**Who and why**
- A rental firm hires out fixed-wing survey aircraft of up to 20 kg. They fly daily from grass strips, and landings and handling are rough.
- It needs a brushless outrunner motor that drives the propeller directly.

**Performance**
- 850 rpm per volt on six lithium cells: 22.2 V nominal, 25.2 V fully charged.
- 50 A continuous (0.56 N·m); 75 A for three minutes (0.84 N·m, 1,665 W input).
- Propeller thrust of 55 N, pulling away from the airframe.

**Size and mass**
- At most 500 g.
- Body at most 60 mm across, leads excluded.
- At most 65 mm from mounting face to propeller face.

**Must fit**
- Airframe bracket: four M4 screws on a 30 mm circle, entering 4 to 5 mm; centre hole 16 mm, with 10 mm free behind the mounting face.
- Propeller adapter: three M3 screws on a 20 mm circle, and a 6 mm pilot bore that takes a 2 mm high spigot.
- The aircraft's sensorless controller: three sockets for 4 mm bullet plugs.

**Use and care**
- Outdoors, -10 to 40 °C, with grit, drizzle and spray. No washing or immersion.
- The hire workshop must be able to take the rotor out for cleaning with hand tools, and refit it with a simple fixture.

**Volume, cost and maker**
- 5,000 a year.
- Works cost at most US$70.
- The maker is a small machining and motor-winding works. Its tooling money covers one complex tool and a couple of small ones.

# The design

**What the propeller asks**

At 22.2 V the unloaded speed is 850 × 22.2 = 18,900 rpm, and a full pack gives 21,400. The torque constant is 60 / (2π × 850) = 0.0112 N·m/A, which gives 0.56 N·m at 50 A and 0.84 N·m at 75 A. The 55 N of thrust tries to pull the rotor off the motor, so it needs a positive stop. Everything that turns must stand 21,400 rpm.

**Proportions of the core**

Torque goes roughly with stator diameter squared times length. I choose 41 mm across and 30 mm long. The magnets, gaps and rotor wall add 4.5 mm a side, so the body is 50 mm.

At the 60 mm limit the stator could be 50 mm across and only 20 mm long. Coil heads, which make no torque, would then take over a third of the wire instead of under a quarter. The bearing span would also fall from 38 to 28 mm, with the propeller face still 13 mm beyond the upper bearing. That is wrong for rough landings.

At the 65 mm length limit the stator could be 39 mm long and 36 mm across. The bearing tube inside it stays 17 mm, so the slots would lose 2.5 of their 8.8 mm depth.

**Fourteen poles and a thin flux ring**

Twelve teeth face fourteen magnets. Half of each pole's flux runs sideways through the can: 1.0 T × 3.75 mm / 2.3 mm of wall = 1.6 T, which steel carries. Ten poles would need 1.4 times the wall, 3.2 mm, and add 38 g to the can.

The price of fourteen poles is frequency: 18,900 / 60 × 7 = 2.2 kHz in the core. Eddy loss goes with sheet thickness squared, so in 0.35 mm strip it would be three times that in 0.2 mm. The core is therefore 146 sheets of 0.2 mm varnished electrical steel, with an estimated loss of 65 W at full speed.

The magnets are bought N52H arcs, 30 × 7.5 × 1.8 mm, with a 0.3 mm air gap.

**Winding to 850 rpm per volt**

Each coil has five turns of nine 0.5 mm strands. Two coils in series give ten turns a phase, in delta with two parallel paths. The estimate is about 850 rpm/V. Four turns would give some 1,060 and six some 710, so five is the only choice in this connection.

A path is about 0.75 m of 1.77 mm² copper, or 7.5 mΩ. Two paths in delta make 2.5 mΩ between leads, so 50 A costs 6 W cold. The core is the main heat source, not the copper.

**Carrying the rotor**

A tube on the base passes through the core, with a 686 bearing at its top; two 696 sit at the mounting end. Thrust runs from the bell into the shaft, through a circlip and shim to the lower inner rings, and out to a shoulder in the base. An 8 mm shoulder on the shaft takes pushes the other way.

The journal is 5.99 mm and slides in the inner rings, so the rotor comes out without force on the balls. Because the rings can creep on it, the shaft is hardened and ground 100Cr6. The shim is picked for 0.05 mm of end play. A 100 K rise takes 0.035 mm of it, as aluminium outgrows steel, so the least cold play is to be fixed before release. A collar behind the circlip cups it against flying out, and holds the rotor if it fails.

**Keeping torque out of the shaft**

Torque passes from magnets to can to bell to the adapter screws. The bell's spigot has 0.05 mm of interference in the can. At an estimated 3.2 MPa over 270 mm² and a friction of 0.15, it holds 3 N·m before adhesive. H7/s6 may leave only 0.018 mm, and -10 °C takes 0.016 of that, so the fourteen fingers between the magnets must key it: 38 N in all at 0.84 N·m.

The spokes widen toward the hub, so that each M3 thread of the adapter has 2 mm of metal on either side. The most that a rough landing can pull through a class 8.8 screw is its breaking load, 5.03 mm² × 800 MPa = 4.0 kN, and half of that passes the hole on its way to the hub. The two sides, 3.7 mm thick, then bear 2,000 / 14.8 = 135 MPa in shear. 6061-T6 yields at about 140, too close to count as shown: a pull test must confirm it, or the spokes grow thicker. Plain 4.6 mm spokes would leave 0.8 mm a side and bear 340 MPa, and a torn thread could let the propeller fly. The price is about a tenth of the windows' area.

At 21,400 rpm each 3 g magnet presses outward with about 330 N, on to the can and not off it. The can's hoop stress is 22 MPa from its own mass and 11 MPa from the magnets, where S355 yields at 355.

**Air through the middle**

Air enters through vents and floor ports in the base, passes the slots and leaves between six spokes in the bell, which act as the fan. A closed housing would keep grit out, but would trap the core's heat. The bearings have steel shields and are greased for life.

**Where the tooling money goes**

Motors at 5,000 a year need 730,000 sheets. Cutting them singly would break the cost aim, so the one complex tool is a progressive die that also pegs the sheets into a stack. The small tools mould the PBT-GF30 magnet cage and the silicone lead grommet.

No money is left for casting dies, so base and bell are turned and milled from aluminium bar. Steel there would add some 80 g and use up the slack in mass. The base is 7075-T6 for strong M4 threads. The bell is 6061-T6, because its hub stays under about 140 MPa of press-fit stress in the wet, where 7075-T6 could crack by stress corrosion. The can is turned from S355 tube and painted. The collar is turned from free-cutting steel and nickel plated.

**Leads without a splice**

Each lead is four ends of the winding itself: 36 strands, 7.1 mm², in 4.4 mm heat-proof sleeving. The only solder is in the three bullet plugs, outside the motor. Adhesive on the floor's arms anchors the outer leads and half the middle one's ends; the grommet grips all three in one vent. No sensor is fitted, as the controller needs none.

**Putting it together and taking it apart**

1. Press the bearings into the base by their outer rings.
2. Lay adhesive on the floor's arms. Bond the wound core on the tube, drawing the leads out through their vent, and push in the key pin.
3. Fit grommet, plugs and sleeves.
4. Press the shaft into the bell and tighten its set screw.
5. Bond the cage into the can, slide in the magnets, press on the bell and balance the rotor.
6. Lower the rotor over the core in a guide, as the magnets pull hard. Fit shim, circlip and collar.

For cleaning, the motor comes off its bracket; collar and circlip come off, and the rotor draws out. New bearings are a bigger job, since their outer rings are pressed and bonded.

**Check against the brief**

- 850 rpm/V: about 850 by estimate; to be tested.
- 50 A and 0.56 N·m continuous: missed by estimate. The torque follows from the constant, with 3.5 A of idle current on top, so 50 A in all leaves 46.5 × 0.0112 = 0.52 N·m; heating is to be tested.
- 75 A and 0.84 N·m for three minutes: missed by estimate. As the teeth run near 1.8 T, 75 A makes only 0.82 N·m, and the idle current takes 0.04 of that, which leaves 0.78 N·m. Heating is to be tested. An 850 rpm/V motor has no torque to spare for idle losses, which may grow to 5 A and leave only 45 × 0.0112 = 0.50 N·m and 0.82 − 0.06 = 0.76 N·m. So I ask the buyer: can the controller give 55 A and some 82 A, or will those torques do?
- 55 N thrust: the shaft is met at its 5 mm groove, with 55 / 19.6 = 2.8 MPa where hardened 100Cr6 yields above 1,000. The circlip's rating and the shaft's bending in a rough landing are to be worked out. Bearing life and the bell's hold on the shaft are to be tested.
- Mass: met by estimate, at 415 g, or up to 450 g of the 500 with the leads and their tails; to be weighed.
- Diameter: met, 50 mm of 60, and 50.8 mm over the grommet.
- Length: met, 56 mm of 65.
- Bracket: met. The threads are 5.6 mm deep for 5 mm of screw, the collar is 14 mm in the 16 mm hole, and the shaft stands out 7.5 mm of the 10 free.
- Adapter and controller: met, with three M3 on 20 mm, a 6 mm spigot 2 mm high and three 4 mm plugs. What a propeller strike does to the adapter's threads is to be tested.
- Weather and grit: to be tested from -10 to 40 °C. Shields are not seals, and the shaft is bare steel; if they suffer, bearings must be sealed and the shaft stainless.
- Rotor out with hand tools, back with a fixture: the fastenings allow it; the guide is still to be designed, and the magnets' pull is to be tested.
- 5,000 a year: the die and small moulds are chosen for it; output is to be tested.
- US$70: not costed, which must be done before release. The stacking die, magnets of one shape and catalogue bearings serve it; the base's several set-ups work against it.

Weak spots, all still open:

- At 75 A and 120 °C the magnets are close to losing strength for good, so cooling matters. That could cost the aircraft its thrust: unless the heating test, with the highest current agreed and air at 40 °C, leaves a clear margin, they must be SH grade, with slightly less torque per amp and more speed per volt.
- The parts list names the core steel as M270-35A. Only its stock line gives the NO20 strip and its 0.2 mm gauge, so the order follows that line, and the name must be put right.
- Loss in the magnets may raise the idle current from about 3.5 A toward 5 A. If it measures so high, the magnets must be split into shorter pieces.

The model that follows still has N52H magnets. The heating test, the sums still due and the buyer's answer all hold up its release.

design.py (build123d, millimetres) builds the pieces and their assembly, and ends with product, the parts list, where each made piece names the folder of its shop programs. Its other words: bodies: what moves as one, the first standing still; joins: how the copies of a body hold; joints: a tree, each at 0 in the pose drawn; cables: drawn only; order: each copy with the way it comes from, and how far; show: about six seconds of the product at work; stands: false if it is held, hung or bolted down; mounted: what a wall, door or bench holds; part_of: the larger machine; in_place: wound, tied or threaded where it sits; yearly: how many are made in a year; spec: the ratings, loads, sizes and flows of such a product; drives: what moves each axis; tools: tool points with their payload.

FILE: design.py
"""Brushless outrunner 4130, 850 KV: propulsion motor for fixed-wing unmanned aircraft."""
import math

from build123d import *


# Body; heights are from the mounting face
BODY_D = 50
BODY_H = 56
MOUNT_Z = 7.5  # the shaft's rear end stands this far out of the mounting face
LEAD_IN = 0.3
EDGE = 0.2

# Base
BASE_H = 13.2
BASE_WALL = 2
TAPER_H = 4.3
FACE_D = 39  # mounting face
FLOOR_H = 7.5
HUB_D = 20
HUB_FILLET = 1
TUBE_BORE = 11.5
VENTS = 4
VENT_L, VENT_W, VENT_H = 21, 6, 8.4
VENT_DEPTH = 8  # the sill runs on to the air port
BASE_TURN = 132.5  # bearing of the vent that the leads leave by
PORT_R1 = 21  # outer edge of the air ports in the floor
LEAD_PORT_R1 = BODY_D / 2 - BASE_WALL  # the port under the leads reaches the wall, for the grommet's lip
PORT_R0, PORT_CORNER = 12.2, 3
ARM_W, ARM_TURN = 8.4, 180 / VENTS  # the floor's arms lie between the vents
MOUNT_PCD, MOUNT_THREAD, MOUNT_PITCH = 30, 4, 0.7  # cross mount: 4 x M4 on a 30 circle, for screws that enter 4 to 5
MOUNT_TAPPED, MOUNT_DRILLED = 5.6, 6.7  # blind: too long a screw jams in the thread and can't reach the winding

# Stator
STATOR_D, STACK_L, STATOR_BORE = 41, 30, 17
STACK_H = 15.5
SHEET = 0.2
# At full speed the core runs at 2.2 kHz, and this strip loses about 65 W
STRIP = f"electrical steel NO20 to EN 10303, {SHEET} thick, fully annealed, with 3 um of insulating bonding varnish on each face"
LAMINATIONS = 146  # with their varnish they make a stacking factor of 97%
SHEET_PITCH = (STACK_L - SHEET) / (LAMINATIONS - 1)
PEGS, PEG_D, PEG_H, PEG_AT, PEG_TURN = 4, 1, 0.1, 9.6, 30  # half-sheared interlocks in the yoke, each behind a tooth
TEETH = 12
TOOTH_W = 3.4
TOOTH_ROOT, TOOTH_TIP = 10.2, 19.3
SLOT_MOUTH = 2.4
SLOT_FILLET, SHOE_FILLET = 0.6, 0.3
STATOR_TURN = 92.5  # bearing of tooth 1, which has the key notch
COAT = 0.2
BOND_GAP = 0.06  # between stack and tube, on the diameter
KEY_D, KEY_L, KEY_NOTCH = 1.5, 8, 1.6  # ISO 2338 pin
TUBE_D = STATOR_BORE - BOND_GAP
TUBE_H = STACK_H + STACK_L

# Winding: wire from the spool, wound on the coated teeth and varnished; copper fills 41% of each slot.
# Two coils in series make 10 turns a phase, in delta: about 850 rpm/V, within 5% of the rating, with 1.8 T in the teeth.
STRAND_D = 0.5
STRANDS, TURNS = 9, 5
STRAND_PITCH = 0.49  # each coil is one body, ribbed by the strands of its outer layer
COIL_START = 10.9
COIL_BUILD = [2.4, 2.7, 3.0, 3.1, 3.3, 3.4, 3.6, 3.7, 3.8, 3.9, 4.1, 4.1, 4.2, 4.1, 4.0, 3.6, 2.9]  # half width over each outer strand
HEAD_SINK = 0.8  # a coil head arches about a line this far inside the tooth

# Rotor
AIR_GAP = 0.3
POLES = 14  # north and south in turn
MAGNET_W, MAGNET_T = 7.5, 1.8  # the rest of the rotor's depth is the can's wall, which carries their flux without saturating
MAGNET_BOND = 0.1  # toughened epoxy, kept to this line by its glass beads and cured at 60 C, the middle of its working range
POCKET_W = MAGNET_W + 0.2
MAGNET_TURN = 12
CAN_L = 34
CAN_BORE = STATOR_D + 2 * (AIR_GAP + MAGNET_T + MAGNET_BOND)
CAGE_D, CAGE_BORE, CAGE_H = 47.3, 42.2, 1.3  # the ring that the magnets stand on
CAGE_SEAT = CAGE_D + 0.1  # counterbore in the can's open end, bonded
GATE_FLAT = 0.6  # depth of two flats on the ring's rim, which keep gate vestiges of up to 0.5 off the can
BAR_R0, BAR_R1, BAR_L, BAR_DRAFT = 21.3, CAN_BORE / 2 - MAGNET_BOND, 25.5, 0.5  # the cage's bars, between the magnets
POCKET_LEAD_IN = 0.4  # on the tips of bars and fingers
PUTTY_L, PUTTY_W, PUTTY_T = 12, 1.5, 0.4  # spread thin, below the magnets' faces

# Bell; heights are from the shoulder that meets the can
BELL_H = 8
BEVEL = 3
RIM_H, RIM_BORE = 2, 43.2
SPOKES, SPOKE_W, SPOKE_T = 6, 4.6, 3.7  # the width near the rim; toward the hub they widen
WINDOW_R, WINDOW_EDGE = 3.4, 0.12
FLARE_AT = 21.6  # where a spoke begins to widen
CAVITY_FILLET = 2
BELL_HUB_D = 15
BOSS_D = 10
SPIGOT_L, FINGER_L = 2.5, 4  # the fingers enter between the magnets before the spigot grips
SPIGOT_D = CAN_BORE + 0.05  # press fit H7/s6, with retaining compound
FINGER_D = CAN_BORE - 0.1  # a pilot, on which the bell can still be turned
PROP_HOLES, PROP_PCD, PROP_THREAD, PROP_PITCH = 3, 20, 3, 0.5  # propeller adapter: 3 x M3 on a 20 circle
PROP_CHAMFER = 0.15
PROP_WALL = 2  # least metal between a thread and a window: the screw yields before it tears out
HUB_SCREW_H, FLAT_TURN = 5, 90
SHOULDER_H = BODY_H - BELL_H

# Shaft, bearings and retainer
SHAFT_D = 6  # h5: the seat of the bell, and the pilot for the propeller adapter
JOURNAL_D = SHAFT_D - 0.01  # within 0.002: it slides in bearing bores of 5.992 to 6.000
HUB_BORE = SHAFT_D - 0.015  # H6: a light press fit with retaining compound, 140 MPa of hoop stress at most
RIB_D, RIB_T = 8, 1  # the shaft's shoulder: the bell is pressed against it, and it bears on the upper inner ring only
RELIEF_L, RELIEF_DEPTH, RELIEF_R, RELIEF_ANGLE = 1, 0.1, 0.2, 15  # DIN 509 E 0.2 x 0.1
NECK_L, NECK_DEPTH = 2.6, 0.35  # the hub's set screw seats in a turned neck, at any angle of the shaft
COLLAR_BORE = SHAFT_D + 0.02
STUB = 2
SHAFT_L = MOUNT_Z + BODY_H + STUB
FLAT_DEPTH, FLAT_L = 0.5, 3.6
BEARING_W = 5
UPPER_D, UPPER_RING, UPPER_SHIELD = 13, 8.2, 8.7  # 686
LOWER_D, LOWER_RING, LOWER_SHIELD = 15, 8.9, 9.4  # 696
RACE_T, SHIELD_DEPTH = 0.9, 0.3
SEAT_PRESS = 0.01  # M7: more would pinch the balls
END_PLAY = 0.05
SHIM_D, SHIM_T = 8, 1  # picked from 0.7 to 1.3 in steps of 0.05 to set the end play; always thicker than the collar's lip is high
GROOVE_D, CLIP_D, CLIP_T, CLIP_GAP = 5, 11, 0.7, 4.1  # DIN 6799 5
GROOVE_W = CLIP_T + 0.05
COLLAR_D, COLLAR_L = 14, 5.5
KEEPER_D, KEEPER_H = 11.4, 0.5  # the collar's lip cups the circlip, which can't fly out at speed
SET_D, SET_L, SET_PITCH, SET_KEY = 3, 4, 0.5, 1.5  # ISO 4026 M3 x 4
SHIM_Z = MOUNT_Z - END_PLAY - SHIM_T
CLIP_Z = SHIM_Z - CLIP_T
COLLAR_Z = CLIP_Z - COLLAR_L
COLLAR_SCREW_Z = COLLAR_Z + COLLAR_L / 2
BELL_Z = MOUNT_Z + SHOULDER_H
CAN_Z = BELL_Z - CAN_L
RIB_Z = MOUNT_Z + TUBE_H
BOSS_END = RIB_Z + RIB_T - BELL_Z
HUB_SCREW_Z = BELL_Z + HUB_SCREW_H
FLAT_R = SHAFT_D / 2 - FLAT_DEPTH
NECK_R = SHAFT_D / 2 - NECK_DEPTH

# Leads: the winding's own strands, unbroken from the coils to the plugs, in silicone-glass sleeving of class 200
BUNDLE_D = 1.9  # nine strands
END_D, TAIL_D, LEAD_D = 2.4, 3.2, 4.4  # over the sleeving of one, two and four bundles
INNER_LANE, MIDDLE_LANE, OUTER_LANE = 11.7, 15.2, 18.6  # radii at which they lie round the hub
BED_W, BED_H, BED_UNDER, BED_PAST = 3, 1.4, 0.2, 0.4  # adhesive that beds them on the arms of the floor
FRONT_BED_AT, REAR_BED_TURN = 2.5, 142
SLEEVE_AT = 12  # a sleeve begins this many degrees past its tap
END_BEND = 8  # radius at which the far ends of V turn out to the vent
END_WAY = (REAR_BED_TURN, 110, 78, 50)  # bearings from the vent on their way round
DIP_SHARE, DIP_SLOPE = 0.4, 9  # half way round that turn: share of the drop to the vent, and degrees of slope for each millimetre of it
LEAD_PITCH = 5.2
LEAD_SIDES = (1, 0, -1)  # U, V and W
LEAD_GRIP = 0.2  # the grommet squeezes each lead
FLANGE, FLANGE_T, LIP, LIP_L, LIP_T = 0.7, 0.8, 0.5, 17.5, 0.8  # grommet
PLUG_D, PLUG_L, CUP_D, CUP_L = 4, 11, 5, 7  # 4 mm bullet plug; its cup, bored 4, takes the 36 stripped strands
PLUG_BORE, PLUG_SLIT, PLUG_SLIT_L = 1.6, 0.4, 8
PLUG_SLEEVE_L, SLEEVE_T = 12, 0.25
PLUG_PITCH = 6
LEAD_BEND, LEAD_BEND_AT = 3 * LEAD_D, 24.5  # radius of the innermost lead, and where the bends begin
LEAD_SWEEP = 120  # the leads curl round behind the motor by this angle
LEAD_RUN = 7.5  # straight before the plug
LEAD_WAY = [(0.35, -0.6, 1, 0.7), (0.75, 0, 5.4, 1.3)]  # share of the sweep, spread, drop and steepness on the way down
PLUG_Z = CUP_D / 2 + SLEEVE_T

UP = (Align.CENTER, Align.CENTER, Align.MIN)
DOWN = (Align.CENTER, Align.CENTER, Align.MAX)


def polar(r, angle):
    return r * math.cos(math.radians(angle)), r * math.sin(math.radians(angle))


def turned(point, angle):
    (x, y), (c, s) = point, polar(1, angle)
    return x * c - y * s, x * s + y * c


def corners(sketch, *points):
    """The vertices of a sketch that lie at the given points."""
    return [sketch.vertices().sort_by_distance((*p, 0))[0] for p in points]


def window_centres():
    """Centres of the corner arcs of the bell window that lies along +x, anticlockwise from its root."""
    half, off = 180 / SPOKES, SPOKE_W / 2 + WINDOW_R
    x, y = turned((FLARE_AT, off), -half)
    thread = polar(PROP_PCD / 2, half)
    root = thread[0] + math.sqrt((PROP_THREAD / 2 + PROP_WALL + WINDOW_R) ** 2 - thread[1] ** 2)
    return [(root, 0), (x, y), (BODY_D / 2 - 1, 0), (x, -y)]


def slot_outline():
    """Corners (x, y, radius) of the stator slot that lies along +x, open past the pole faces."""
    half = 180 / TEETH
    root = turned((TOOTH_ROOT, TOOTH_W / 2), -half)
    under = turned((TOOTH_TIP, TOOTH_W / 2), -half)
    tip_x = under[0] + (-SLOT_MOUTH / 2 - under[1]) * math.tan(math.radians(half))
    side = [(*root, SLOT_FILLET), (*under, SLOT_FILLET), (tip_x, -SLOT_MOUTH / 2, SHOE_FILLET), (STATOR_D / 2 + 0.6, -SLOT_MOUTH / 2, SHOE_FILLET)]
    return side + [(x, -y, r) for x, y, r in reversed(side)]


def slot_face():
    with BuildSketch() as slot:
        Polygon(*[(x, y) for x, y, _ in slot_outline()], align=None)
        for x, y, r in slot_outline():
            fillet(corners(slot, (x, y)), r)
    return slot.sketch


def port_face(reach):
    """The air port along +x, between two arms of the floor."""
    apex = ARM_W / math.sqrt(2)
    with BuildSketch() as port:
        Polygon((apex, 0), (apex + BODY_D, -BODY_D), (apex + BODY_D, BODY_D), align=None)
        Circle(reach, mode=Mode.INTERSECT)
        Circle(PORT_R0, mode=Mode.SUBTRACT)
        fillet(port.vertices().filter_by(lambda v: abs(v.Y) > 1), PORT_CORNER)
    return port.sketch


def make_base():
    r, tube, bore = BODY_D / 2, TUBE_D / 2, TUBE_BORE / 2
    upper, lower = (UPPER_D - SEAT_PRESS) / 2, (LOWER_D - SEAT_PRESS) / 2
    upper_floor, lower_floor = TUBE_H - BEARING_W, 2 * BEARING_W
    with BuildPart() as base:
        with BuildSketch(Plane.XZ) as section:
            Polygon((lower, 0), (FACE_D / 2, 0), (r, TAPER_H), (r, BASE_H), (r - BASE_WALL, BASE_H), (r - BASE_WALL, FLOOR_H),
                    (HUB_D / 2, FLOOR_H), (HUB_D / 2, STACK_H), (tube, STACK_H), (tube, TUBE_H), (upper, TUBE_H),
                    (upper, upper_floor), (bore, upper_floor), (bore, lower_floor), (lower, lower_floor), align=None)
            chamfer(corners(section, (lower, 0), (tube, TUBE_H), (upper, TUBE_H)), LEAD_IN)
            chamfer(corners(section, (r, BASE_H)), EDGE)
            fillet(corners(section, (HUB_D / 2, FLOOR_H)), HUB_FILLET)
        revolve(axis=Axis.Z)
        # Side vents
        for k in range(VENTS):
            way = polar(1, k * 360 / VENTS)
            with BuildSketch(Plane((r * way[0], r * way[1], VENT_H), x_dir=(-way[1], way[0], 0), z_dir=(*way, 0))):
                SlotOverall(VENT_L, VENT_W)
            extrude(amount=-VENT_DEPTH, mode=Mode.SUBTRACT)
        # Air ports between the four arms of the floor
        with BuildSketch():
            with PolarLocations(0, VENTS):
                add(port_face(PORT_R1))
            add(port_face(LEAD_PORT_R1))
        extrude(amount=FLOOR_H, mode=Mode.SUBTRACT)
        # Blind mounting threads
        with PolarLocations(MOUNT_PCD / 2, VENTS, ARM_TURN):
            Cylinder(MOUNT_THREAD / 2, MOUNT_TAPPED, align=UP, mode=Mode.SUBTRACT)
            Cylinder((MOUNT_THREAD - MOUNT_PITCH) / 2, MOUNT_DRILLED, align=UP, mode=Mode.SUBTRACT)
        # Groove for the key pin
        with Locations((*polar(STATOR_BORE / 2, STATOR_TURN - BASE_TURN), TUBE_H)):
            Cylinder(KEY_NOTCH / 2, KEY_L, align=DOWN, mode=Mode.SUBTRACT)
    return base.part


def make_lamination():
    slot = slot_face()
    with BuildPart() as lamination:
        with BuildSketch():
            Circle(STATOR_D / 2)
            Circle(STATOR_BORE / 2, mode=Mode.SUBTRACT)
            with PolarLocations(0, TEETH, 180 / TEETH):
                add(slot, mode=Mode.SUBTRACT)
            with Locations((STATOR_BORE / 2, 0)):
                Circle(KEY_NOTCH / 2, mode=Mode.SUBTRACT)
        extrude(amount=SHEET)
        # Interlocks: each peg enters the pit of the next sheet
        with PolarLocations(PEG_AT, PEGS, PEG_TURN):
            Cylinder(PEG_D / 2, SHEET + PEG_H, align=UP)
            Cylinder(PEG_D / 2, PEG_H, align=UP, mode=Mode.SUBTRACT)
    return lamination.part


def make_core_coating():
    """Epoxy on both ends of the stack and in its slots; bore and pole faces stay bare."""
    slot = slot_face()
    with BuildSketch() as lined:
        add(slot)
        offset(amount=-COAT)
    with BuildPart() as coating:
        with BuildSketch(Plane.XY.offset(-COAT)):
            Circle(STATOR_D / 2)
            with PolarLocations(0, TEETH, 180 / TEETH):
                add(lined.sketch, mode=Mode.SUBTRACT)
        extrude(amount=STACK_L + 2 * COAT)
        with BuildSketch():
            Circle(STATOR_D / 2 + 1)
            with PolarLocations(0, TEETH, 180 / TEETH):
                add(slot, mode=Mode.SUBTRACT)
        extrude(amount=STACK_L, mode=Mode.SUBTRACT)
        with PolarLocations(PEG_AT, PEGS, PEG_TURN):
            Cylinder(PEG_D / 2, STACK_L + PEG_H, align=UP, mode=Mode.SUBTRACT)
        # Masked where the stack seats on the base, and round the tube and its key
        Cylinder(HUB_D / 2 + 0.1, COAT, align=DOWN, mode=Mode.SUBTRACT)
        with BuildSketch(Plane.XY.offset(STACK_L)):
            Circle(STATOR_BORE / 2)
            with Locations((STATOR_BORE / 2, 0)):
                Circle(KEY_NOTCH / 2)
        extrude(amount=COAT, mode=Mode.SUBTRACT)
    return coating.part


def make_coil():
    """The winding of the tooth along +x, with the strands of its outer layer; z = 0 is the middle of the stack."""
    rows = [(COIL_START + k * STRAND_PITCH, half - STRAND_D / 2) for k, half in enumerate(COIL_BUILD)]
    straight = STACK_L / 2 + COAT - HEAD_SINK
    with BuildSketch() as flank:
        Polygon((rows[0][0] - STRAND_D / 2, 0), (rows[-1][0] + STRAND_D / 2, 0), (rows[-1][0] + STRAND_D / 2, rows[-1][1]),
                *[(x + STRAND_PITCH * side / 4, y) for x, y in reversed(rows) for side in (1, -1)], (rows[0][0] - STRAND_D / 2, rows[0][1]), align=None)
        with Locations(*rows):
            Circle(STRAND_D / 2)
    with BuildPart() as coil:
        head = Plane.XY.offset(straight) * flank.sketch
        revolve(head, Axis((0, 0, straight), (1, 0, 0)), 180)
        extrude(flank.sketch, amount=straight, dir=(0, 0, 1))
        extrude(mirror(flank.sketch, Plane.XZ, mode=Mode.PRIVATE), amount=straight, dir=(0, 0, 1))
        mirror(about=Plane.XY)
        Box(STATOR_D, TOOTH_W + 2 * COAT, STACK_L + 2 * COAT, mode=Mode.SUBTRACT)
    return coil.part


def make_bell():
    r, bore, spigot, pilot, rim = BODY_D / 2, HUB_BORE / 2, SPIGOT_D / 2, FINGER_D / 2, RIM_BORE / 2
    roof, tips = BELL_H - SPOKE_T, -SPIGOT_L - FINGER_L
    step = roof - CAVITY_FILLET
    with BuildPart() as window:
        with BuildSketch(Plane.XY.offset(RIM_H)):
            Polygon(*window_centres(), align=None)
            offset(amount=WINDOW_R)
        extrude(amount=BELL_H - RIM_H - WINDOW_EDGE)
        extrude(window.faces().sort_by(Axis.Z)[-1], amount=2 * WINDOW_EDGE, taper=-45)
    with BuildPart() as pocket:
        with Locations((rim, 0, -SPIGOT_L)):
            Box(2 * MAGNET_T, POCKET_W, FINGER_L - POCKET_LEAD_IN, align=DOWN)
        extrude(pocket.faces().sort_by(Axis.Z)[0], amount=POCKET_LEAD_IN, taper=-45)
    with BuildPart() as bell:
        with BuildSketch(Plane.XZ) as section:
            with BuildLine():
                Polyline((BELL_HUB_D / 2, step), (BOSS_D / 2, step), (BOSS_D / 2, BOSS_END), (bore, BOSS_END), (bore, BELL_H), (r - BEVEL, BELL_H),
                         (r, BELL_H - BEVEL), (r, 0), (spigot, 0), (spigot, LEAD_IN - SPIGOT_L), (pilot, -SPIGOT_L), (pilot, tips),
                         (rim, tips), (rim, roof), (BELL_HUB_D / 2 + CAVITY_FILLET, roof))
                RadiusArc((BELL_HUB_D / 2, step), (BELL_HUB_D / 2 + CAVITY_FILLET, roof), CAVITY_FILLET)
            make_face()
            fillet(corners(section, (rim, roof), (BOSS_D / 2, step)), CAVITY_FILLET)
            chamfer(corners(section, (pilot, tips), (bore, BOSS_END)), LEAD_IN)
            chamfer(corners(section, (bore, BELL_H)), EDGE)
        revolve(axis=Axis.Z)
        # Windows, cut down to the rim, leave six spokes that fan the air
        with PolarLocations(0, SPOKES, 180 / SPOKES):
            add(window.part, mode=Mode.SUBTRACT)
        # Pockets leave the fingers that key the bell to the magnets
        with PolarLocations(0, POLES, MAGNET_TURN):
            add(pocket.part, mode=Mode.SUBTRACT)
        # Threads for the propeller adapter
        with Locations((0, 0, BELL_H)), PolarLocations(PROP_PCD / 2, PROP_HOLES):
            CounterSinkHole(PROP_THREAD / 2, PROP_THREAD / 2 + PROP_CHAMFER, BELL_H, 90)
        # Thread for the set screw
        with Locations(Plane((0, 0, HUB_SCREW_H), z_dir=(*polar(1, FLAT_TURN), 0))):
            Cylinder(SET_D / 2, RIM_BORE / 2, align=UP, mode=Mode.SUBTRACT)  # out into a window
    return bell.part


def make_can():
    r, bore, seat = BODY_D / 2, CAN_BORE / 2, CAGE_SEAT / 2
    with BuildPart() as can:
        with BuildSketch(Plane.XZ) as section:
            Polygon((seat, 0), (r, 0), (r, CAN_L), (bore, CAN_L), (bore, CAGE_H), (seat, CAGE_H), align=None)
            chamfer(corners(section, (seat, 0), (bore, CAN_L)), LEAD_IN)
            chamfer(corners(section, (r, 0), (r, CAN_L)), EDGE)
        revolve(axis=Axis.Z)
    return can.part


def make_magnet_cage():
    """A ring under the magnets, with a bar between each two that guides them in and keeps them straight"""
    slope, cosine = math.tan(math.pi / POLES), math.cos(math.pi / POLES)
    with BuildPart() as bar:
        for h, lead_in in ((0, 0), (BAR_L - POCKET_LEAD_IN, 0), (BAR_L, POCKET_LEAD_IN)):
            draft = h * math.tan(math.radians(BAR_DRAFT))
            side = [(x, x * slope - (POCKET_W / 2 + draft + lead_in) / cosine) for x in (BAR_R0 + draft, BAR_R1 - draft)]
            with BuildSketch(Plane.XY.offset(CAGE_H + h)):
                Polygon(*[(x, -y) for x, y in side], *reversed(side), align=None)
        loft(ruled=True)
    with BuildPart() as cage:
        with BuildSketch():
            Circle(CAGE_D / 2)
            Circle(CAGE_BORE / 2, mode=Mode.SUBTRACT)
            Rectangle(CAGE_D - 2 * GATE_FLAT, BODY_D, mode=Mode.INTERSECT)
        extrude(amount=CAGE_H)
        with PolarLocations(0, POLES, 180 / POLES):
            add(bar.part)
    return cage.part


def make_magnet():
    with BuildPart() as magnet:
        with BuildSketch() as section:
            Circle(CAN_BORE / 2 - MAGNET_BOND)
            Circle(STATOR_D / 2 + AIR_GAP, mode=Mode.SUBTRACT)
            Rectangle(BODY_D, MAGNET_W, align=(Align.MIN, Align.CENTER), mode=Mode.INTERSECT)
            fillet(section.vertices(), LEAD_IN)
        extrude(amount=STACK_L)
        chamfer(magnet.faces().filter_by(Plane.XY).edges(), EDGE)
    return magnet.part


def make_putty():
    """Its back lies on a bar of the cage, at x = 0."""
    with BuildPart() as putty:
        Box(PUTTY_T, PUTTY_W, PUTTY_L, align=(Align.MAX, Align.CENTER, Align.MIN))
    return putty.part


def make_shaft():
    journal, seat, rib, root = JOURNAL_D / 2, SHAFT_D / 2, RIB_D / 2, JOURNAL_D / 2 - RELIEF_DEPTH
    relief, ramp, top = RIB_Z - RELIEF_L, RELIEF_DEPTH / math.tan(math.radians(RELIEF_ANGLE)), RIB_Z + RIB_T
    low, high = HUB_SCREW_Z - NECK_L / 2, HUB_SCREW_Z + NECK_L / 2
    with BuildPart() as shaft:
        with BuildSketch(Plane.XZ) as section:
            Polygon((0, 0), (journal, 0), (journal, relief), (root, relief + ramp), (root, RIB_Z), (rib, RIB_Z), (rib, top), (seat, top),
                    (seat, low - NECK_DEPTH), (NECK_R, low), (NECK_R, high), (seat, high + NECK_DEPTH), (seat, SHAFT_L), (0, SHAFT_L), align=None)
            chamfer(corners(section, (journal, 0), (seat, SHAFT_L)), LEAD_IN)
            fillet(corners(section, (root, RIB_Z), (seat, top)), RELIEF_R)
        revolve(axis=Axis.Z)
        # Groove to DIN 6799
        with BuildSketch(Plane.XY.offset(CLIP_Z)):
            Circle(SHAFT_D)
            Circle(GROOVE_D / 2, mode=Mode.SUBTRACT)
        extrude(amount=GROOVE_W, mode=Mode.SUBTRACT)
        # Flat for the collar's set screw
        with Locations((FLAT_R, 0, COLLAR_SCREW_Z)):
            Box(SHAFT_D, SHAFT_D, FLAT_L, align=(Align.MIN, Align.CENTER, Align.CENTER), mode=Mode.SUBTRACT)
    return shaft.part


def make_collar():
    r, bore, keeper, top = COLLAR_D / 2, COLLAR_BORE / 2, KEEPER_D / 2, COLLAR_L + KEEPER_H
    with BuildPart() as collar:
        with BuildSketch(Plane.XZ) as section:
            Polygon((bore, 0), (r, 0), (r, top), (keeper, top), (keeper, COLLAR_L), (bore, COLLAR_L), align=None)
            chamfer(corners(section, (bore, 0), (r, 0), (r, top), (bore, COLLAR_L)), LEAD_IN)
            chamfer(corners(section, (keeper, top)), EDGE / 2)
        revolve(axis=Axis.Z)
        with Locations(Plane.YZ.shift_origin((0, 0, COLLAR_L / 2))):
            Cylinder(SET_D / 2, COLLAR_D, align=UP, mode=Mode.SUBTRACT)
    return collar.part


def make_grommet():
    """Fills the vent along +x and grips the three leads; z = 0 is the middle of the vent."""
    outer, inner = BODY_D / 2, BODY_D / 2 - BASE_WALL
    with BuildPart() as grommet:
        for r0, r1, flange, lip in ((inner - LIP_T, inner, 0, LIP), (inner, outer, 0, 0), (outer, outer + FLANGE_T, FLANGE, 0)):
            with BuildPart():
                with BuildSketch(Plane.YZ):
                    SlotOverall(VENT_L + 2 * flange, VENT_W + 2 * flange)
                    if lip:
                        RectangleRounded(LIP_L, VENT_W + 2 * lip, lip)
                extrude(amount=BODY_D)
                Cylinder(r1, BASE_H, mode=Mode.INTERSECT)
                Cylinder(r0, BASE_H, mode=Mode.SUBTRACT)
        with BuildSketch(Plane.YZ):
            with GridLocations(LEAD_PITCH, 0, 3, 1):
                Circle((LEAD_D - LEAD_GRIP) / 2)
        extrude(amount=BODY_D, mode=Mode.SUBTRACT)
    return grommet.part


def ring(outside, inside, length, edge=0):
    with BuildPart() as part:
        Cylinder(outside / 2, length, align=UP)
        Cylinder(inside / 2, length, align=UP, mode=Mode.SUBTRACT)
        if edge:
            chamfer(part.edges().filter_by(GeomType.CIRCLE), edge)
    return part.part


def outer_ring(outside, inside):
    """The outer ring of a bearing with its balls and two recessed shields."""
    with BuildPart() as part:
        add(ring(outside, inside, BEARING_W, EDGE / 2))
        for z, align in ((0, UP), (BEARING_W, DOWN)):
            with Locations((0, 0, z)):
                Cylinder(outside / 2 - RACE_T, SHIELD_DEPTH, align=align, mode=Mode.SUBTRACT)
    return part.part


def make_upper_outer_ring():
    return outer_ring(UPPER_D, UPPER_SHIELD)


def make_upper_inner_ring():
    return ring(UPPER_RING, SHAFT_D, BEARING_W, EDGE / 2)


def make_lower_outer_ring():
    return outer_ring(LOWER_D, LOWER_SHIELD)


def make_lower_inner_ring():
    return ring(LOWER_RING, SHAFT_D, BEARING_W, EDGE / 2)


def make_shim():
    return ring(SHIM_D, SHAFT_D + 0.1, SHIM_T)


def make_circlip():
    with BuildPart() as clip:
        with BuildSketch():
            Circle(CLIP_D / 2)
            Circle(GROOVE_D / 2, mode=Mode.SUBTRACT)
            Rectangle(CLIP_D, CLIP_GAP, align=(Align.MIN, Align.CENTER), mode=Mode.SUBTRACT)
        extrude(amount=CLIP_T)
    return clip.part


def make_set_screw():
    with BuildPart() as screw:
        Cylinder(SET_D / 2, SET_L, align=DOWN)
        chamfer(screw.edges().sort_by(Axis.Z)[0], 0.12 * SET_D)
        with BuildSketch():
            RegularPolygon(SET_KEY / 2, 6, major_radius=False)
        extrude(amount=-0.4 * SET_L, mode=Mode.SUBTRACT)
    return screw.part


def make_key_pin():
    with BuildPart() as pin:
        Cylinder(KEY_D / 2, KEY_L, align=UP)
        chamfer(pin.edges().filter_by(GeomType.CIRCLE), KEY_D / 10)
    return pin.part


def lying(d):
    """Height of the middle of a sleeve that is bedded on the floor."""
    return FLOOR_H + BED_UNDER + d / 2


def bed(*lanes):
    """A bead of adhesive along an arm of the floor, with a sleeve of diameter d pressed in at each radius r."""
    start, end = HUB_D / 2 + HUB_FILLET, max(r + d / 2 for r, d in lanes) + BED_PAST
    with BuildPart() as bead:
        with BuildSketch(Plane.XZ):
            with Locations((start, FLOOR_H)):
                Rectangle(end - start, BED_H, align=Align.MIN)
            for r, d in lanes:
                with Locations((r, lying(d))):
                    Circle(d / 2, mode=Mode.SUBTRACT)
        extrude(amount=BED_W / 2, both=True)
    return bead.part


def make_joint_adhesive():
    """Anchors a lead just past the place where its ends join it, so that a pull doesn't reach the coils."""
    return bed((INNER_LANE, END_D), (MIDDLE_LANE, LEAD_D))


def make_tail_adhesive():
    """Holds the ends that come from the far side apart, off the hub and away from the rotor."""
    return bed((INNER_LANE, END_D), (MIDDLE_LANE, TAIL_D), (OUTER_LANE, TAIL_D))


def make_bullet_plug():
    """Solder cup from z = 0, then the slit spring pin."""
    with BuildPart() as plug:
        Cylinder(CUP_D / 2, CUP_L, align=UP)
        with Locations((0, 0, CUP_L)):
            Cylinder(PLUG_D / 2, PLUG_L, align=UP)
        fillet(plug.edges().sort_by(Axis.Z)[-1], PLUG_D / 4)
        with Locations((0, 0, CUP_L + PLUG_L)):
            Cylinder(PLUG_BORE / 2, PLUG_SLIT_L + 1, align=DOWN, mode=Mode.SUBTRACT)
            for angle in (0, 90):
                Box(CUP_D, PLUG_SLIT, PLUG_SLIT_L, rotation=(0, 0, angle), align=DOWN, mode=Mode.SUBTRACT)
    return plug.part


def make_plug_sleeve():
    """Shrunk over the solder cup, and down on to the lead behind it."""
    tail = CUP_L - PLUG_SLEEVE_L
    inside = [(LEAD_D / 2, tail), (LEAD_D / 2, tail / 2), (CUP_D / 2, 0), (CUP_D / 2, CUP_L)]
    with BuildPart() as sleeve:
        with BuildSketch(Plane.XZ):
            Polygon(*[(r + SLEEVE_T, z) for r, z in inside], *reversed(inside), align=None)
        revolve(axis=Axis.Z)
    return sleeve.part

ON_BASE = Location((0, 0, MOUNT_Z), (0, 0, BASE_TURN))
ON_STACK = Location((0, 0, MOUNT_Z + STACK_H), (0, 0, STATOR_TURN))
ON_FLAT = Rot(0, 0, FLAT_TURN)
ON_CAGE = Location((0, 0, CAN_Z), (0, 0, MAGNET_TURN))
CURL = ON_BASE * Pos(LEAD_BEND_AT, -LEAD_BEND - LEAD_PITCH, -MOUNT_Z)  # the centre that the leads bend about, on the floor
PLUGS = [CURL * Rot(0, 0, -LEAD_SWEEP) * Location((LEAD_RUN + PLUG_SLEEVE_L - CUP_L, LEAD_BEND + (side + 1) * PLUG_PITCH, PLUG_Z), (0, 90, 0)) for side in LEAD_SIDES]
PUTTY = [Rot(0, 0, gap * 360 / POLES) * Location((BAR_R0, 0, CAGE_H), (0, BAR_DRAFT, 0)) * Pos(0, 0, h)
         for gap, h in ((3.5, 1), (10.5, BAR_L - PUTTY_L - 1))]  # on a bar in each balancing plane, against set screws and circlip

if __name__ == "__main__":
    lamination, coil, magnet, putty, set_screw = make_lamination(), make_coil(), make_magnet(), make_putty(), make_set_screw()
    lower_outer, lower_inner = make_lower_outer_ring(), make_lower_inner_ring()
    front_bed, rear_bed, plug, plug_sleeve = make_joint_adhesive(), make_tail_adhesive(), make_bullet_plug(), make_plug_sleeve()
    assembly = Compound(children=[
        ON_BASE * make_base(),  # Base-1
        *[ON_STACK * Pos(0, 0, k * SHEET_PITCH) * lamination for k in range(LAMINATIONS)],  # Lamination
        ON_STACK * make_core_coating(),  # Core coating-1
        *[ON_STACK * Location((0, 0, STACK_L / 2), (0, 0, k * 360 / TEETH)) * coil for k in range(TEETH)],  # Coil
        ON_STACK * Pos(STATOR_BORE / 2, 0, STACK_L - KEY_L) * make_key_pin(),  # Key pin-1
        Pos(0, 0, MOUNT_Z + TUBE_H - BEARING_W) * make_upper_outer_ring(),  # Upper bearing outer ring-1
        Pos(0, 0, MOUNT_Z + TUBE_H - BEARING_W) * make_upper_inner_ring(),  # Upper bearing inner ring-1
        *[Pos(0, 0, MOUNT_Z + k * BEARING_W) * lower_outer for k in (1, 0)],  # Lower bearing outer ring
        *[Pos(0, 0, MOUNT_Z + k * BEARING_W) * lower_inner for k in (1, 0)],  # Lower bearing inner ring
        ON_BASE * Pos(0, 0, VENT_H) * make_grommet(),  # Grommet-1
        *[ON_BASE * Rot(0, 0, side * ARM_TURN) * Pos(0, -side * FRONT_BED_AT, 0) * front_bed for side in (1, -1)],  # Joint adhesive
        *[ON_BASE * Rot(0, 0, side * REAR_BED_TURN) * rear_bed for side in (1, -1)],  # Tail adhesive
        *[place * plug for place in PLUGS],  # Bullet plug
        *[place * plug_sleeve for place in PLUGS],  # Plug sleeve
        Pos(0, 0, BELL_Z) * make_bell(),  # Bell-1
        Pos(0, 0, CAN_Z) * make_can(),  # Can-1
        ON_CAGE * make_magnet_cage(),  # Magnet cage-1
        *[ON_CAGE * Location((0, 0, CAGE_H), (0, 0, k * 360 / POLES)) * magnet for k in range(POLES)],  # Magnet
        *[ON_CAGE * place * putty for place in PUTTY],  # Balancing putty
        ON_FLAT * make_shaft(),  # Shaft-1
        *[ON_FLAT * Location((r + SET_L, 0, z), (0, 90, 0)) * set_screw for r, z in ((NECK_R, HUB_SCREW_Z), (FLAT_R, COLLAR_SCREW_Z))],  # Set screw
        Pos(0, 0, SHIM_Z) * make_shim(),  # Shim-1
        ON_FLAT * Location((0, 0, CLIP_Z), (0, 0, 180)) * make_circlip(),  # Circlip-1
        ON_FLAT * Pos(0, 0, COLLAR_Z) * make_collar(),  # Collar-1
    ])


def copies(name, count):
    return [f"{name}-{k + 1}" for k in range(count)]


def station(r, bearing, h, heading, slope=0):
    """A point on a wire's way, at a radius, bearing and height; it runs toward heading and climbs at slope."""
    run, rise = polar(1, slope)
    return ["frame", [*polar(r, bearing), MOUNT_Z + h], [*polar(run, heading), rise]]


def tooth(number):
    return STATOR_TURN + (number - 1) * 360 / TEETH


def on_coil(number, row, aside, way, slope=0):
    """Where a wire meets the lower head of a coil: at a row of strands, aside of its crown, running round anticlockwise (way 1) or clockwise."""
    r = COIL_START + row * STRAND_PITCH
    bearing = tooth(number) + math.degrees(math.atan2(aside, r))
    h = STACK_H - COAT + HEAD_SINK - math.sqrt(COIL_BUILD[row] ** 2 - aside ** 2)
    return station(math.hypot(r, aside), bearing, h, bearing + 90 * way, slope)


def on_floor(x, y, h, heading=0, slope=0):
    """A point on a wire's way; x runs out through the vent of the leads."""
    return station(math.hypot(x, y), BASE_TURN + math.degrees(math.atan2(y, x)), h, BASE_TURN + heading, slope)


def along(place, ahead=0):
    """A point on a wire's way, on the z axis of a place."""
    axis = Plane(place).z_dir
    return ["frame", list(place.position + axis * ahead), list(axis)]


def in_lane(r, d, bearing, way):
    return station(r, bearing, lying(d), bearing + 90 * way)


def crossover(number):
    return [on_coil(number, 14, 2.5, 1), on_coil(number + 1, 14, -2.5, 1)]


def leaving(number, flank, r, way):
    """Where the end of a coil comes down its anticlockwise (1) or clockwise flank, near radius r."""
    row = max(round((r - COIL_START) / STRAND_PITCH) - 1, 0)
    return on_coil(number, row, flank * (COIL_BUILD[row] - BUNDLE_D / 2), way, -45 if flank == way else -75)


def mouth(tap, r, d, way):
    """Where the sleeve begins that takes the two ends of the tap after that tooth."""
    return in_lane(r, d, tooth(tap + 0.5) + way * SLEEVE_AT, way)


def tap_ends(tap, r, d, way):
    """The two ends of a tap, from their coils into their sleeve."""
    return [[leaving(tap + k, 1 - 2 * k, r, way), mouth(tap, r, d, way)] for k in (0, 1)]


def far_tail(tap, r, side):
    """Two ends in one sleeve, half round the hub and into the lead on that side."""
    rear = [in_lane(r, TAIL_D, BASE_TURN + bearing, -side) for bearing in (-side * REAR_BED_TURN, 180, side * REAR_BED_TURN)]
    return [mouth(tap, r, TAIL_D, -side), *rear, in_lane(MIDDLE_LANE, TAIL_D, BASE_TURN + side * 90, -side), mouth(tap + TEETH // 2, MIDDLE_LANE, LEAD_D, -side)]


def turn_out(r, d, bend, y, side):
    """Off its lane through the bed on the front arm, then round and down toward the vent, which it faces at y."""
    start, half = turned((r, -side * FRONT_BED_AT), side * ARM_TURN), ARM_TURN / 2
    x = math.sqrt(2) * r - abs(y) + bend * math.tan(math.radians(half))
    ahead, back = polar(bend, half)
    drop = lying(d) - VENT_H
    return [on_floor(*start, lying(d), -side * ARM_TURN),
            on_floor(x - back, y + side * (bend - ahead), lying(d) - DIP_SHARE * drop, -side * half, -DIP_SLOPE * drop), on_floor(x, y, VENT_H)]


def far_end(number, side):
    """One end of the tap opposite the vent, round the hub on that side and into the middle lead."""
    lane = [in_lane(INNER_LANE, END_D, BASE_TURN + side * bearing, -side) for bearing in END_WAY]
    return [leaving(number, side, INNER_LANE, -side), *lane, *turn_out(INNER_LANE, END_D, END_BEND, 0, side)]


def near_end(number, flank):
    """One end of the tap over the vent, down and out into the middle lead."""
    return [on_coil(number, 1, flank * BUNDLE_D, flank, -90), MIDDLE_MOUTH]


def lead(side, plug):
    """From where its four ends meet through the grommet, round to the back and down to its plug."""
    inside = [mouth(NEAR_TAP[side], MIDDLE_LANE, LEAD_D, -side), *turn_out(MIDDLE_LANE, LEAD_D, LEAD_BEND, side * LEAD_PITCH, side)] if side else [MIDDLE_MOUTH]
    radius = LEAD_BEND + (side + 1) * LEAD_PITCH
    fall = (MOUNT_Z + VENT_H - PLUG_Z) / (math.radians(LEAD_SWEEP) * radius + LEAD_RUN)
    curl = [CURL * Rot(0, 0, -LEAD_SWEEP * share) * Pos(0, radius + (side + 1) * spread, MOUNT_Z + VENT_H - drop) * Rot(0, 90 + math.degrees(math.atan(steep * fall)), 0)
            for share, spread, drop, steep in LEAD_WAY]
    return [*inside, on_floor(LEAD_BEND_AT, side * LEAD_PITCH, VENT_H), *map(along, curl), along(plug, CUP_L - PLUG_SLEEVE_L), along(plug)]


NEAR_TAP, FAR_TAP = {1: 4, 0: 2, -1: 12}, {1: 10, 0: 8, -1: 6}  # of leads U, V and W: the tooth after which each lies
FAR_LANE = {1: OUTER_LANE, -1: MIDDLE_LANE}
MIDDLE_MOUTH = turn_out(INNER_LANE, END_D, END_BEND, 0, 1)[-1]
BEDS = copies("Joint adhesive", 2) + copies("Tail adhesive", 2)
STACK, COILS, MAGNETS = copies("Lamination", LAMINATIONS), copies("Coil", TEETH), copies("Magnet", POLES)
INNER_RINGS = ["Upper bearing inner ring-1", *copies("Lower bearing inner ring", 2)]
OUTER_RINGS = ["Upper bearing outer ring-1", *copies("Lower bearing outer ring", 2)]
KV, VOLTS, RATED_AMPS, PEAK_AMPS = 850, 22.2, 50, 75
KT = 60 / (2 * math.pi * KV)
THRUST = 55  # newtons

product = {
    "name": "Brushless outrunner 4130, 850 KV, for fixed-wing UAVs",
    "yearly": 5000,
    "pieces": {
        "Base": {"folder": "base", "material": "aluminium 7075-T6", "finish": "black anodised"},
        "Bell": {"folder": "bell", "material": "aluminium 6061-T6", "finish": "black anodised"},  # bears its press fit in the wet without stress corrosion
        "Can": {"folder": "can", "material": "structural steel S355", "finish": "#77787b paint"},
        "Shaft": {"folder": "shaft", "material": "bearing steel 100Cr6", "finish": "steel"},
        "Collar": {"folder": "collar", "material": "free-cutting steel 11SMnPb30", "finish": "nickel"},
        "Lamination": {"folder": "lamination", "material": "electrical steel M270-35A", "stock": STRIP, "finish": "steel"},
        "Magnet cage": {"folder": "magnet_cage", "material": "PBT-GF30", "finish": "black plastic"},
        "Grommet": {"folder": "grommet", "material": "silicone", "finish": "black rubber"},
        # Sold by weight, and given their shape on the motor: powder, wire, putty and adhesive
        "Core coating": {"bought": "epoxy resin powder for slot insulation, class H, fused on 0.2 thick", "material": "epoxy resin", "finish": "#2f6b3c plastic", "grams": 3},
        "Coil": {"bought": f"enamelled copper winding wire {STRAND_D}, class 200, {STRANDS} strands x {TURNS} turns", "material": "copper", "finish": "copper", "grams": 6},
        "Balancing putty": {"bought": "epoxy resin balancing putty", "material": "epoxy resin", "finish": "blue plastic", "grams": 0.02},
        "Joint adhesive": {"bought": "epoxy resin adhesive paste", "material": "epoxy resin", "finish": "black plastic", "grams": 0.02},
        "Tail adhesive": {"bought": "epoxy resin adhesive paste", "material": "epoxy resin", "finish": "black plastic", "grams": 0.03},
        # Bought finished
        "Magnet": {"bought": f"arc magnet N52H {STACK_L} x {MAGNET_W} x {MAGNET_T}, nickel plated", "material": "NdFeB", "finish": "nickel", "grams": 3.04},
        # All three bearings have a steel shield on each face (ZZ) and are filled for life with water-resistant grease
        "Upper bearing outer ring": {"bought": "BEARING 686"},
        "Upper bearing inner ring": {"bought": "BEARING 686"},
        "Lower bearing outer ring": {"bought": "BEARING 696"},
        "Lower bearing inner ring": {"bought": "BEARING 696"},
        "Key pin": {"bought": "ISO2338 1.5x8"},
        "Shim": {"bought": f"shim washer {SHAFT_D} x {SHIM_D} x {SHIM_T}", "material": "spring steel", "finish": "steel", "grams": 0.16},
        "Circlip": {"bought": "DIN6799 5"},
        "Set screw": {"bought": "ISO4026 M3x4"},
        "Bullet plug": {"bought": "bullet plug 4 mm male, gold plated, 90 A, solder cup bored 4", "material": "brass", "finish": "gold", "grams": 1.4},
        "Plug sleeve": {"bought": "heat-shrink sleeve 6.4, 2:1, 12 long", "material": "polyolefin", "finish": "black rubber", "grams": 0.07},
    },
    "bodies": {
        "frame": ["Base-1"],
        "rotor": ["Bell-1", "Can-1", "Magnet cage-1", *MAGNETS, *copies("Balancing putty", 2), "Shaft-1", *copies("Set screw", 2), *INNER_RINGS, "Shim-1", "Circlip-1", "Collar-1"],
    },
    "joins": [
        *[[a, b, "glue"] for a, b in zip(STACK, STACK[1:])],  # pegged together in the die, and bonded by their varnish, baked under pressure
        [STACK[0], "Base-1", "glue"], [STACK[-1], "Base-1", "glue"],  # every lamination is bonded to the tube
        ["Key pin-1", "Base-1", "glue"],
        ["Core coating-1", STACK[-1], "glue"],  # fused on to the whole stack
        *[[coil, "Core coating-1", "tie"] for coil in COILS],  # wound round its tooth and varnished
        *[[outer, "Base-1", "press"] for outer in OUTER_RINGS],  # with retaining compound, which holds when the aluminium is hot
        ["Grommet-1", "Base-1", "snap"],
        *[[a, b, "press"] for a, b in zip(copies("Plug sleeve", 3), copies("Bullet plug", 3))],  # shrunk on by heat
        *[[bead, "Base-1", "glue"] for bead in BEDS],
        ["Shaft-1", "Bell-1", "press"],  # bonded as well, and locked by the set screw in its neck
        ["Can-1", "Bell-1", "press"],  # bonded as well, and keyed by the fingers between the magnets
        *[[piece, "Can-1", "glue"] for piece in ["Magnet cage-1", *MAGNETS]],
        *[[piece, "Magnet cage-1", "glue"] for piece in copies("Balancing putty", 2)],
        # The inner rings have no join: their balls hold them in the outer rings, and the rotor draws out once collar and circlip are off
        ["Circlip-1", "Shaft-1", "snap"],
        ["Set screw-1", "Bell-1", "glue"], ["Set screw-2", "Collar-1", "glue"],  # screwed in against neck and flat, and wetted with medium threadlocker
    ],
    "joints": [{"name": "spin", "type": "hinge", "on": "frame", "moves": "rotor", "at": [0, 0, MOUNT_Z + TUBE_H], "axis": [0, 0, 1]}],
    # All 12 coils drive all 14 magnets; the speed is that without load.
    # The torques are those asked for: at 50 A and 75 A the shaft gives an estimated 0.52 and 0.78
    "drives": [{"joint": "spin", "by": ["Coil-1", "Magnet-1"], "rated": round(KT * RATED_AMPS, 2), "peak": round(KT * PEAK_AMPS, 2), "speed": round(KV * VOLTS * 6), "brake": False}],
    "tools": [{"on": "Bell-1", "at": [0, 0, MOUNT_Z + BODY_H], "payload_kg": round(THRUST / 9.81, 1)}],  # the propeller's thrust, which pulls and is no weight
    # Supply: 6 lithium cells, 22.2 V, through the aircraft's sensorless controller, which arms, limits and stops the motor.
    # It gives 50 A, and 75 A for 3 minutes, including an idle current of about 3.5 A; fuse and cell protection are the aircraft's.
    # Its three outputs reach the winding by the 4 mm plugs (90 A) and the leads U, V and W (7.1 mm2). There is no brake, encoder or sensor; the spokes are its only fan.
    # Each pair of coils is wound in one length. Its ends lie at the taps after every second tooth, and opposite taps go to the same lead, which gives a delta with two parallel paths:
    # W to V on teeth 1+ 2- and 7- 8+, V to U on 3- 4+ and 9+ 10-, U to W on 5+ 6- and 11- 12+.
    # So each lead holds four of the twelve ends, 36 strands. Nothing is spliced inside the motor: the strands are stripped at the lead's tip, and soldered together in its plug.
    "cables": [
        *[{"d": BUNDLE_D, "finish": "copper", "through": crossover(number)} for number in range(1, TEETH, 2)],
        # U and W: two ends go straight into the lead, and two reach it by a sleeved tail
        *[{"d": BUNDLE_D, "finish": "copper", "through": end} for side in FAR_LANE for end in tap_ends(NEAR_TAP[side], MIDDLE_LANE, LEAD_D, -side)],
        *[{"d": BUNDLE_D, "finish": "copper", "through": end} for side, r in FAR_LANE.items() for end in tap_ends(FAR_TAP[side], r, TAIL_D, -side)],
        *[{"d": TAIL_D, "finish": "black rubber", "through": far_tail(FAR_TAP[side], r, side)} for side, r in FAR_LANE.items()],
        # V: four ends, each in a sleeve of its own
        *[{"d": END_D, "finish": "black rubber", "through": end(taps[0] + k, 1 - 2 * k)} for end, taps in ((near_end, NEAR_TAP), (far_end, FAR_TAP)) for k in (0, 1)],
        *[{"d": LEAD_D, "finish": "black rubber", "through": lead(side, plug)} for side, plug in zip(LEAD_SIDES, PLUGS)],
    ],
    "order": [
        {"put": ["Base-1"]},
        {"put": [OUTER_RINGS[0], INNER_RINGS[0]], "from": [0, 0, 1], "travel": 10},
        *[{"put": [outer, inner], "from": [0, 0, -1], "travel": 15} for outer, inner in zip(OUTER_RINGS[1:], INNER_RINGS[1:])],
        {"group": "stator", "steps": [
            # The die's last station pushes each sheet on to the pegs of the one before; the stack leaves it in one piece, and is baked on a mandrel
            {"put": STACK[:1]},
            *[{"put": [sheet], "from": [0, 0, 1], "travel": 5} for sheet in STACK[1:]],
            {"put": ["Core coating-1"], "in_place": "poured"},  # applied as powder and fused
            *[{"put": [coil], "in_place": "wound"} for coil in COILS],  # then the ends are sleeved and formed, and the whole is varnished and tested
        ]},
        {"put": BEDS, "in_place": "poured"},  # laid on the arms as paste, into which the stator presses its sleeves
        {"put": ["@stator"], "from": [0, 0, 1], "travel": 40},  # its leads, still without plugs, are drawn out through the vent as it comes down
        {"put": ["Key pin-1"], "from": [0, 0, 1], "travel": 12},
        {"put": ["Grommet-1"], "from": [*polar(1, BASE_TURN), 0], "travel": 10},
        *[{"put": [plug], "from": [*polar(1, BASE_TURN - LEAD_SWEEP), 0], "travel": 10} for plug in copies("Bullet plug", 3)],  # on tips that are stripped and tinned in a solder pot
        *[{"put": [sleeve], "from": [*polar(-1, BASE_TURN - LEAD_SWEEP), 0], "travel": 15} for sleeve in copies("Plug sleeve", 3)],
        {"group": "hub", "steps": [
            {"put": ["Bell-1"]},
            {"put": ["Shaft-1"], "from": [0, 0, -1], "travel": 18},  # up to its shoulder
            {"put": ["Set screw-1"], "from": [*polar(1, FLAT_TURN), 0], "travel": 25},
        ]},
        {"group": "rotor", "steps": [
            {"put": ["Can-1"]},
            {"put": ["Magnet cage-1"], "from": [0, 0, -1], "travel": 30},  # ring and bars are bonded before the magnets go in
            *[{"put": [magnet], "from": [0, 0, 1], "travel": 35} for magnet in MAGNETS[::2] + MAGNETS[1::2]],  # north poles, then south, down between the bars on to the ring
            {"put": ["@hub"], "from": [0, 0, 1], "travel": 60},
            {"put": copies("Balancing putty", 2), "in_place": "poured"},  # pressed in as paste, where each rotor needs it
        ]},
        {"put": ["@rotor"], "from": [0, 0, 1], "travel": 60},  # the journal slides through the inner rings
        {"put": ["Shim-1"], "from": [0, 0, -1], "travel": 10},
        {"put": ["Circlip-1"], "from": [*polar(1, FLAT_TURN), 0], "travel": 30},
        {"put": ["Collar-1"], "from": [0, 0, -1], "travel": 10},
        {"put": ["Set screw-2"], "from": [*polar(1, FLAT_TURN), 0], "travel": 8},
    ],
    "show": [{"move": {"spin": 180}, "seconds": 1.5}, {"move": {"spin": 1620}, "seconds": 3, "steady": True}, {"move": {"spin": 1800}, "seconds": 1.5}],
    "stands": False,  # it is screwed to the airframe by its base
    "mounted": ["Base-1"],
    "part_of": "fixed-wing unmanned aircraft",
    "spec": {
        "grams": 415,
        "volts": VOLTS,
        "watts": round(VOLTS * PEAK_AMPS),
        "mates": [["Base-1", f"PCD {MOUNT_PCD}"], ["Base-1", "M4"], ["Bell-1", f"PCD {PROP_PCD}"], ["Bell-1", "M3"]],
        "loads": [{"on": "Bell-1", "newtons": THRUST, "way": [0, 0, 1], "at": [0, 0, MOUNT_Z + BODY_H]}, {"joint": "spin", "newton_metres": round(KT * PEAK_AMPS, 2)}],
    },
}
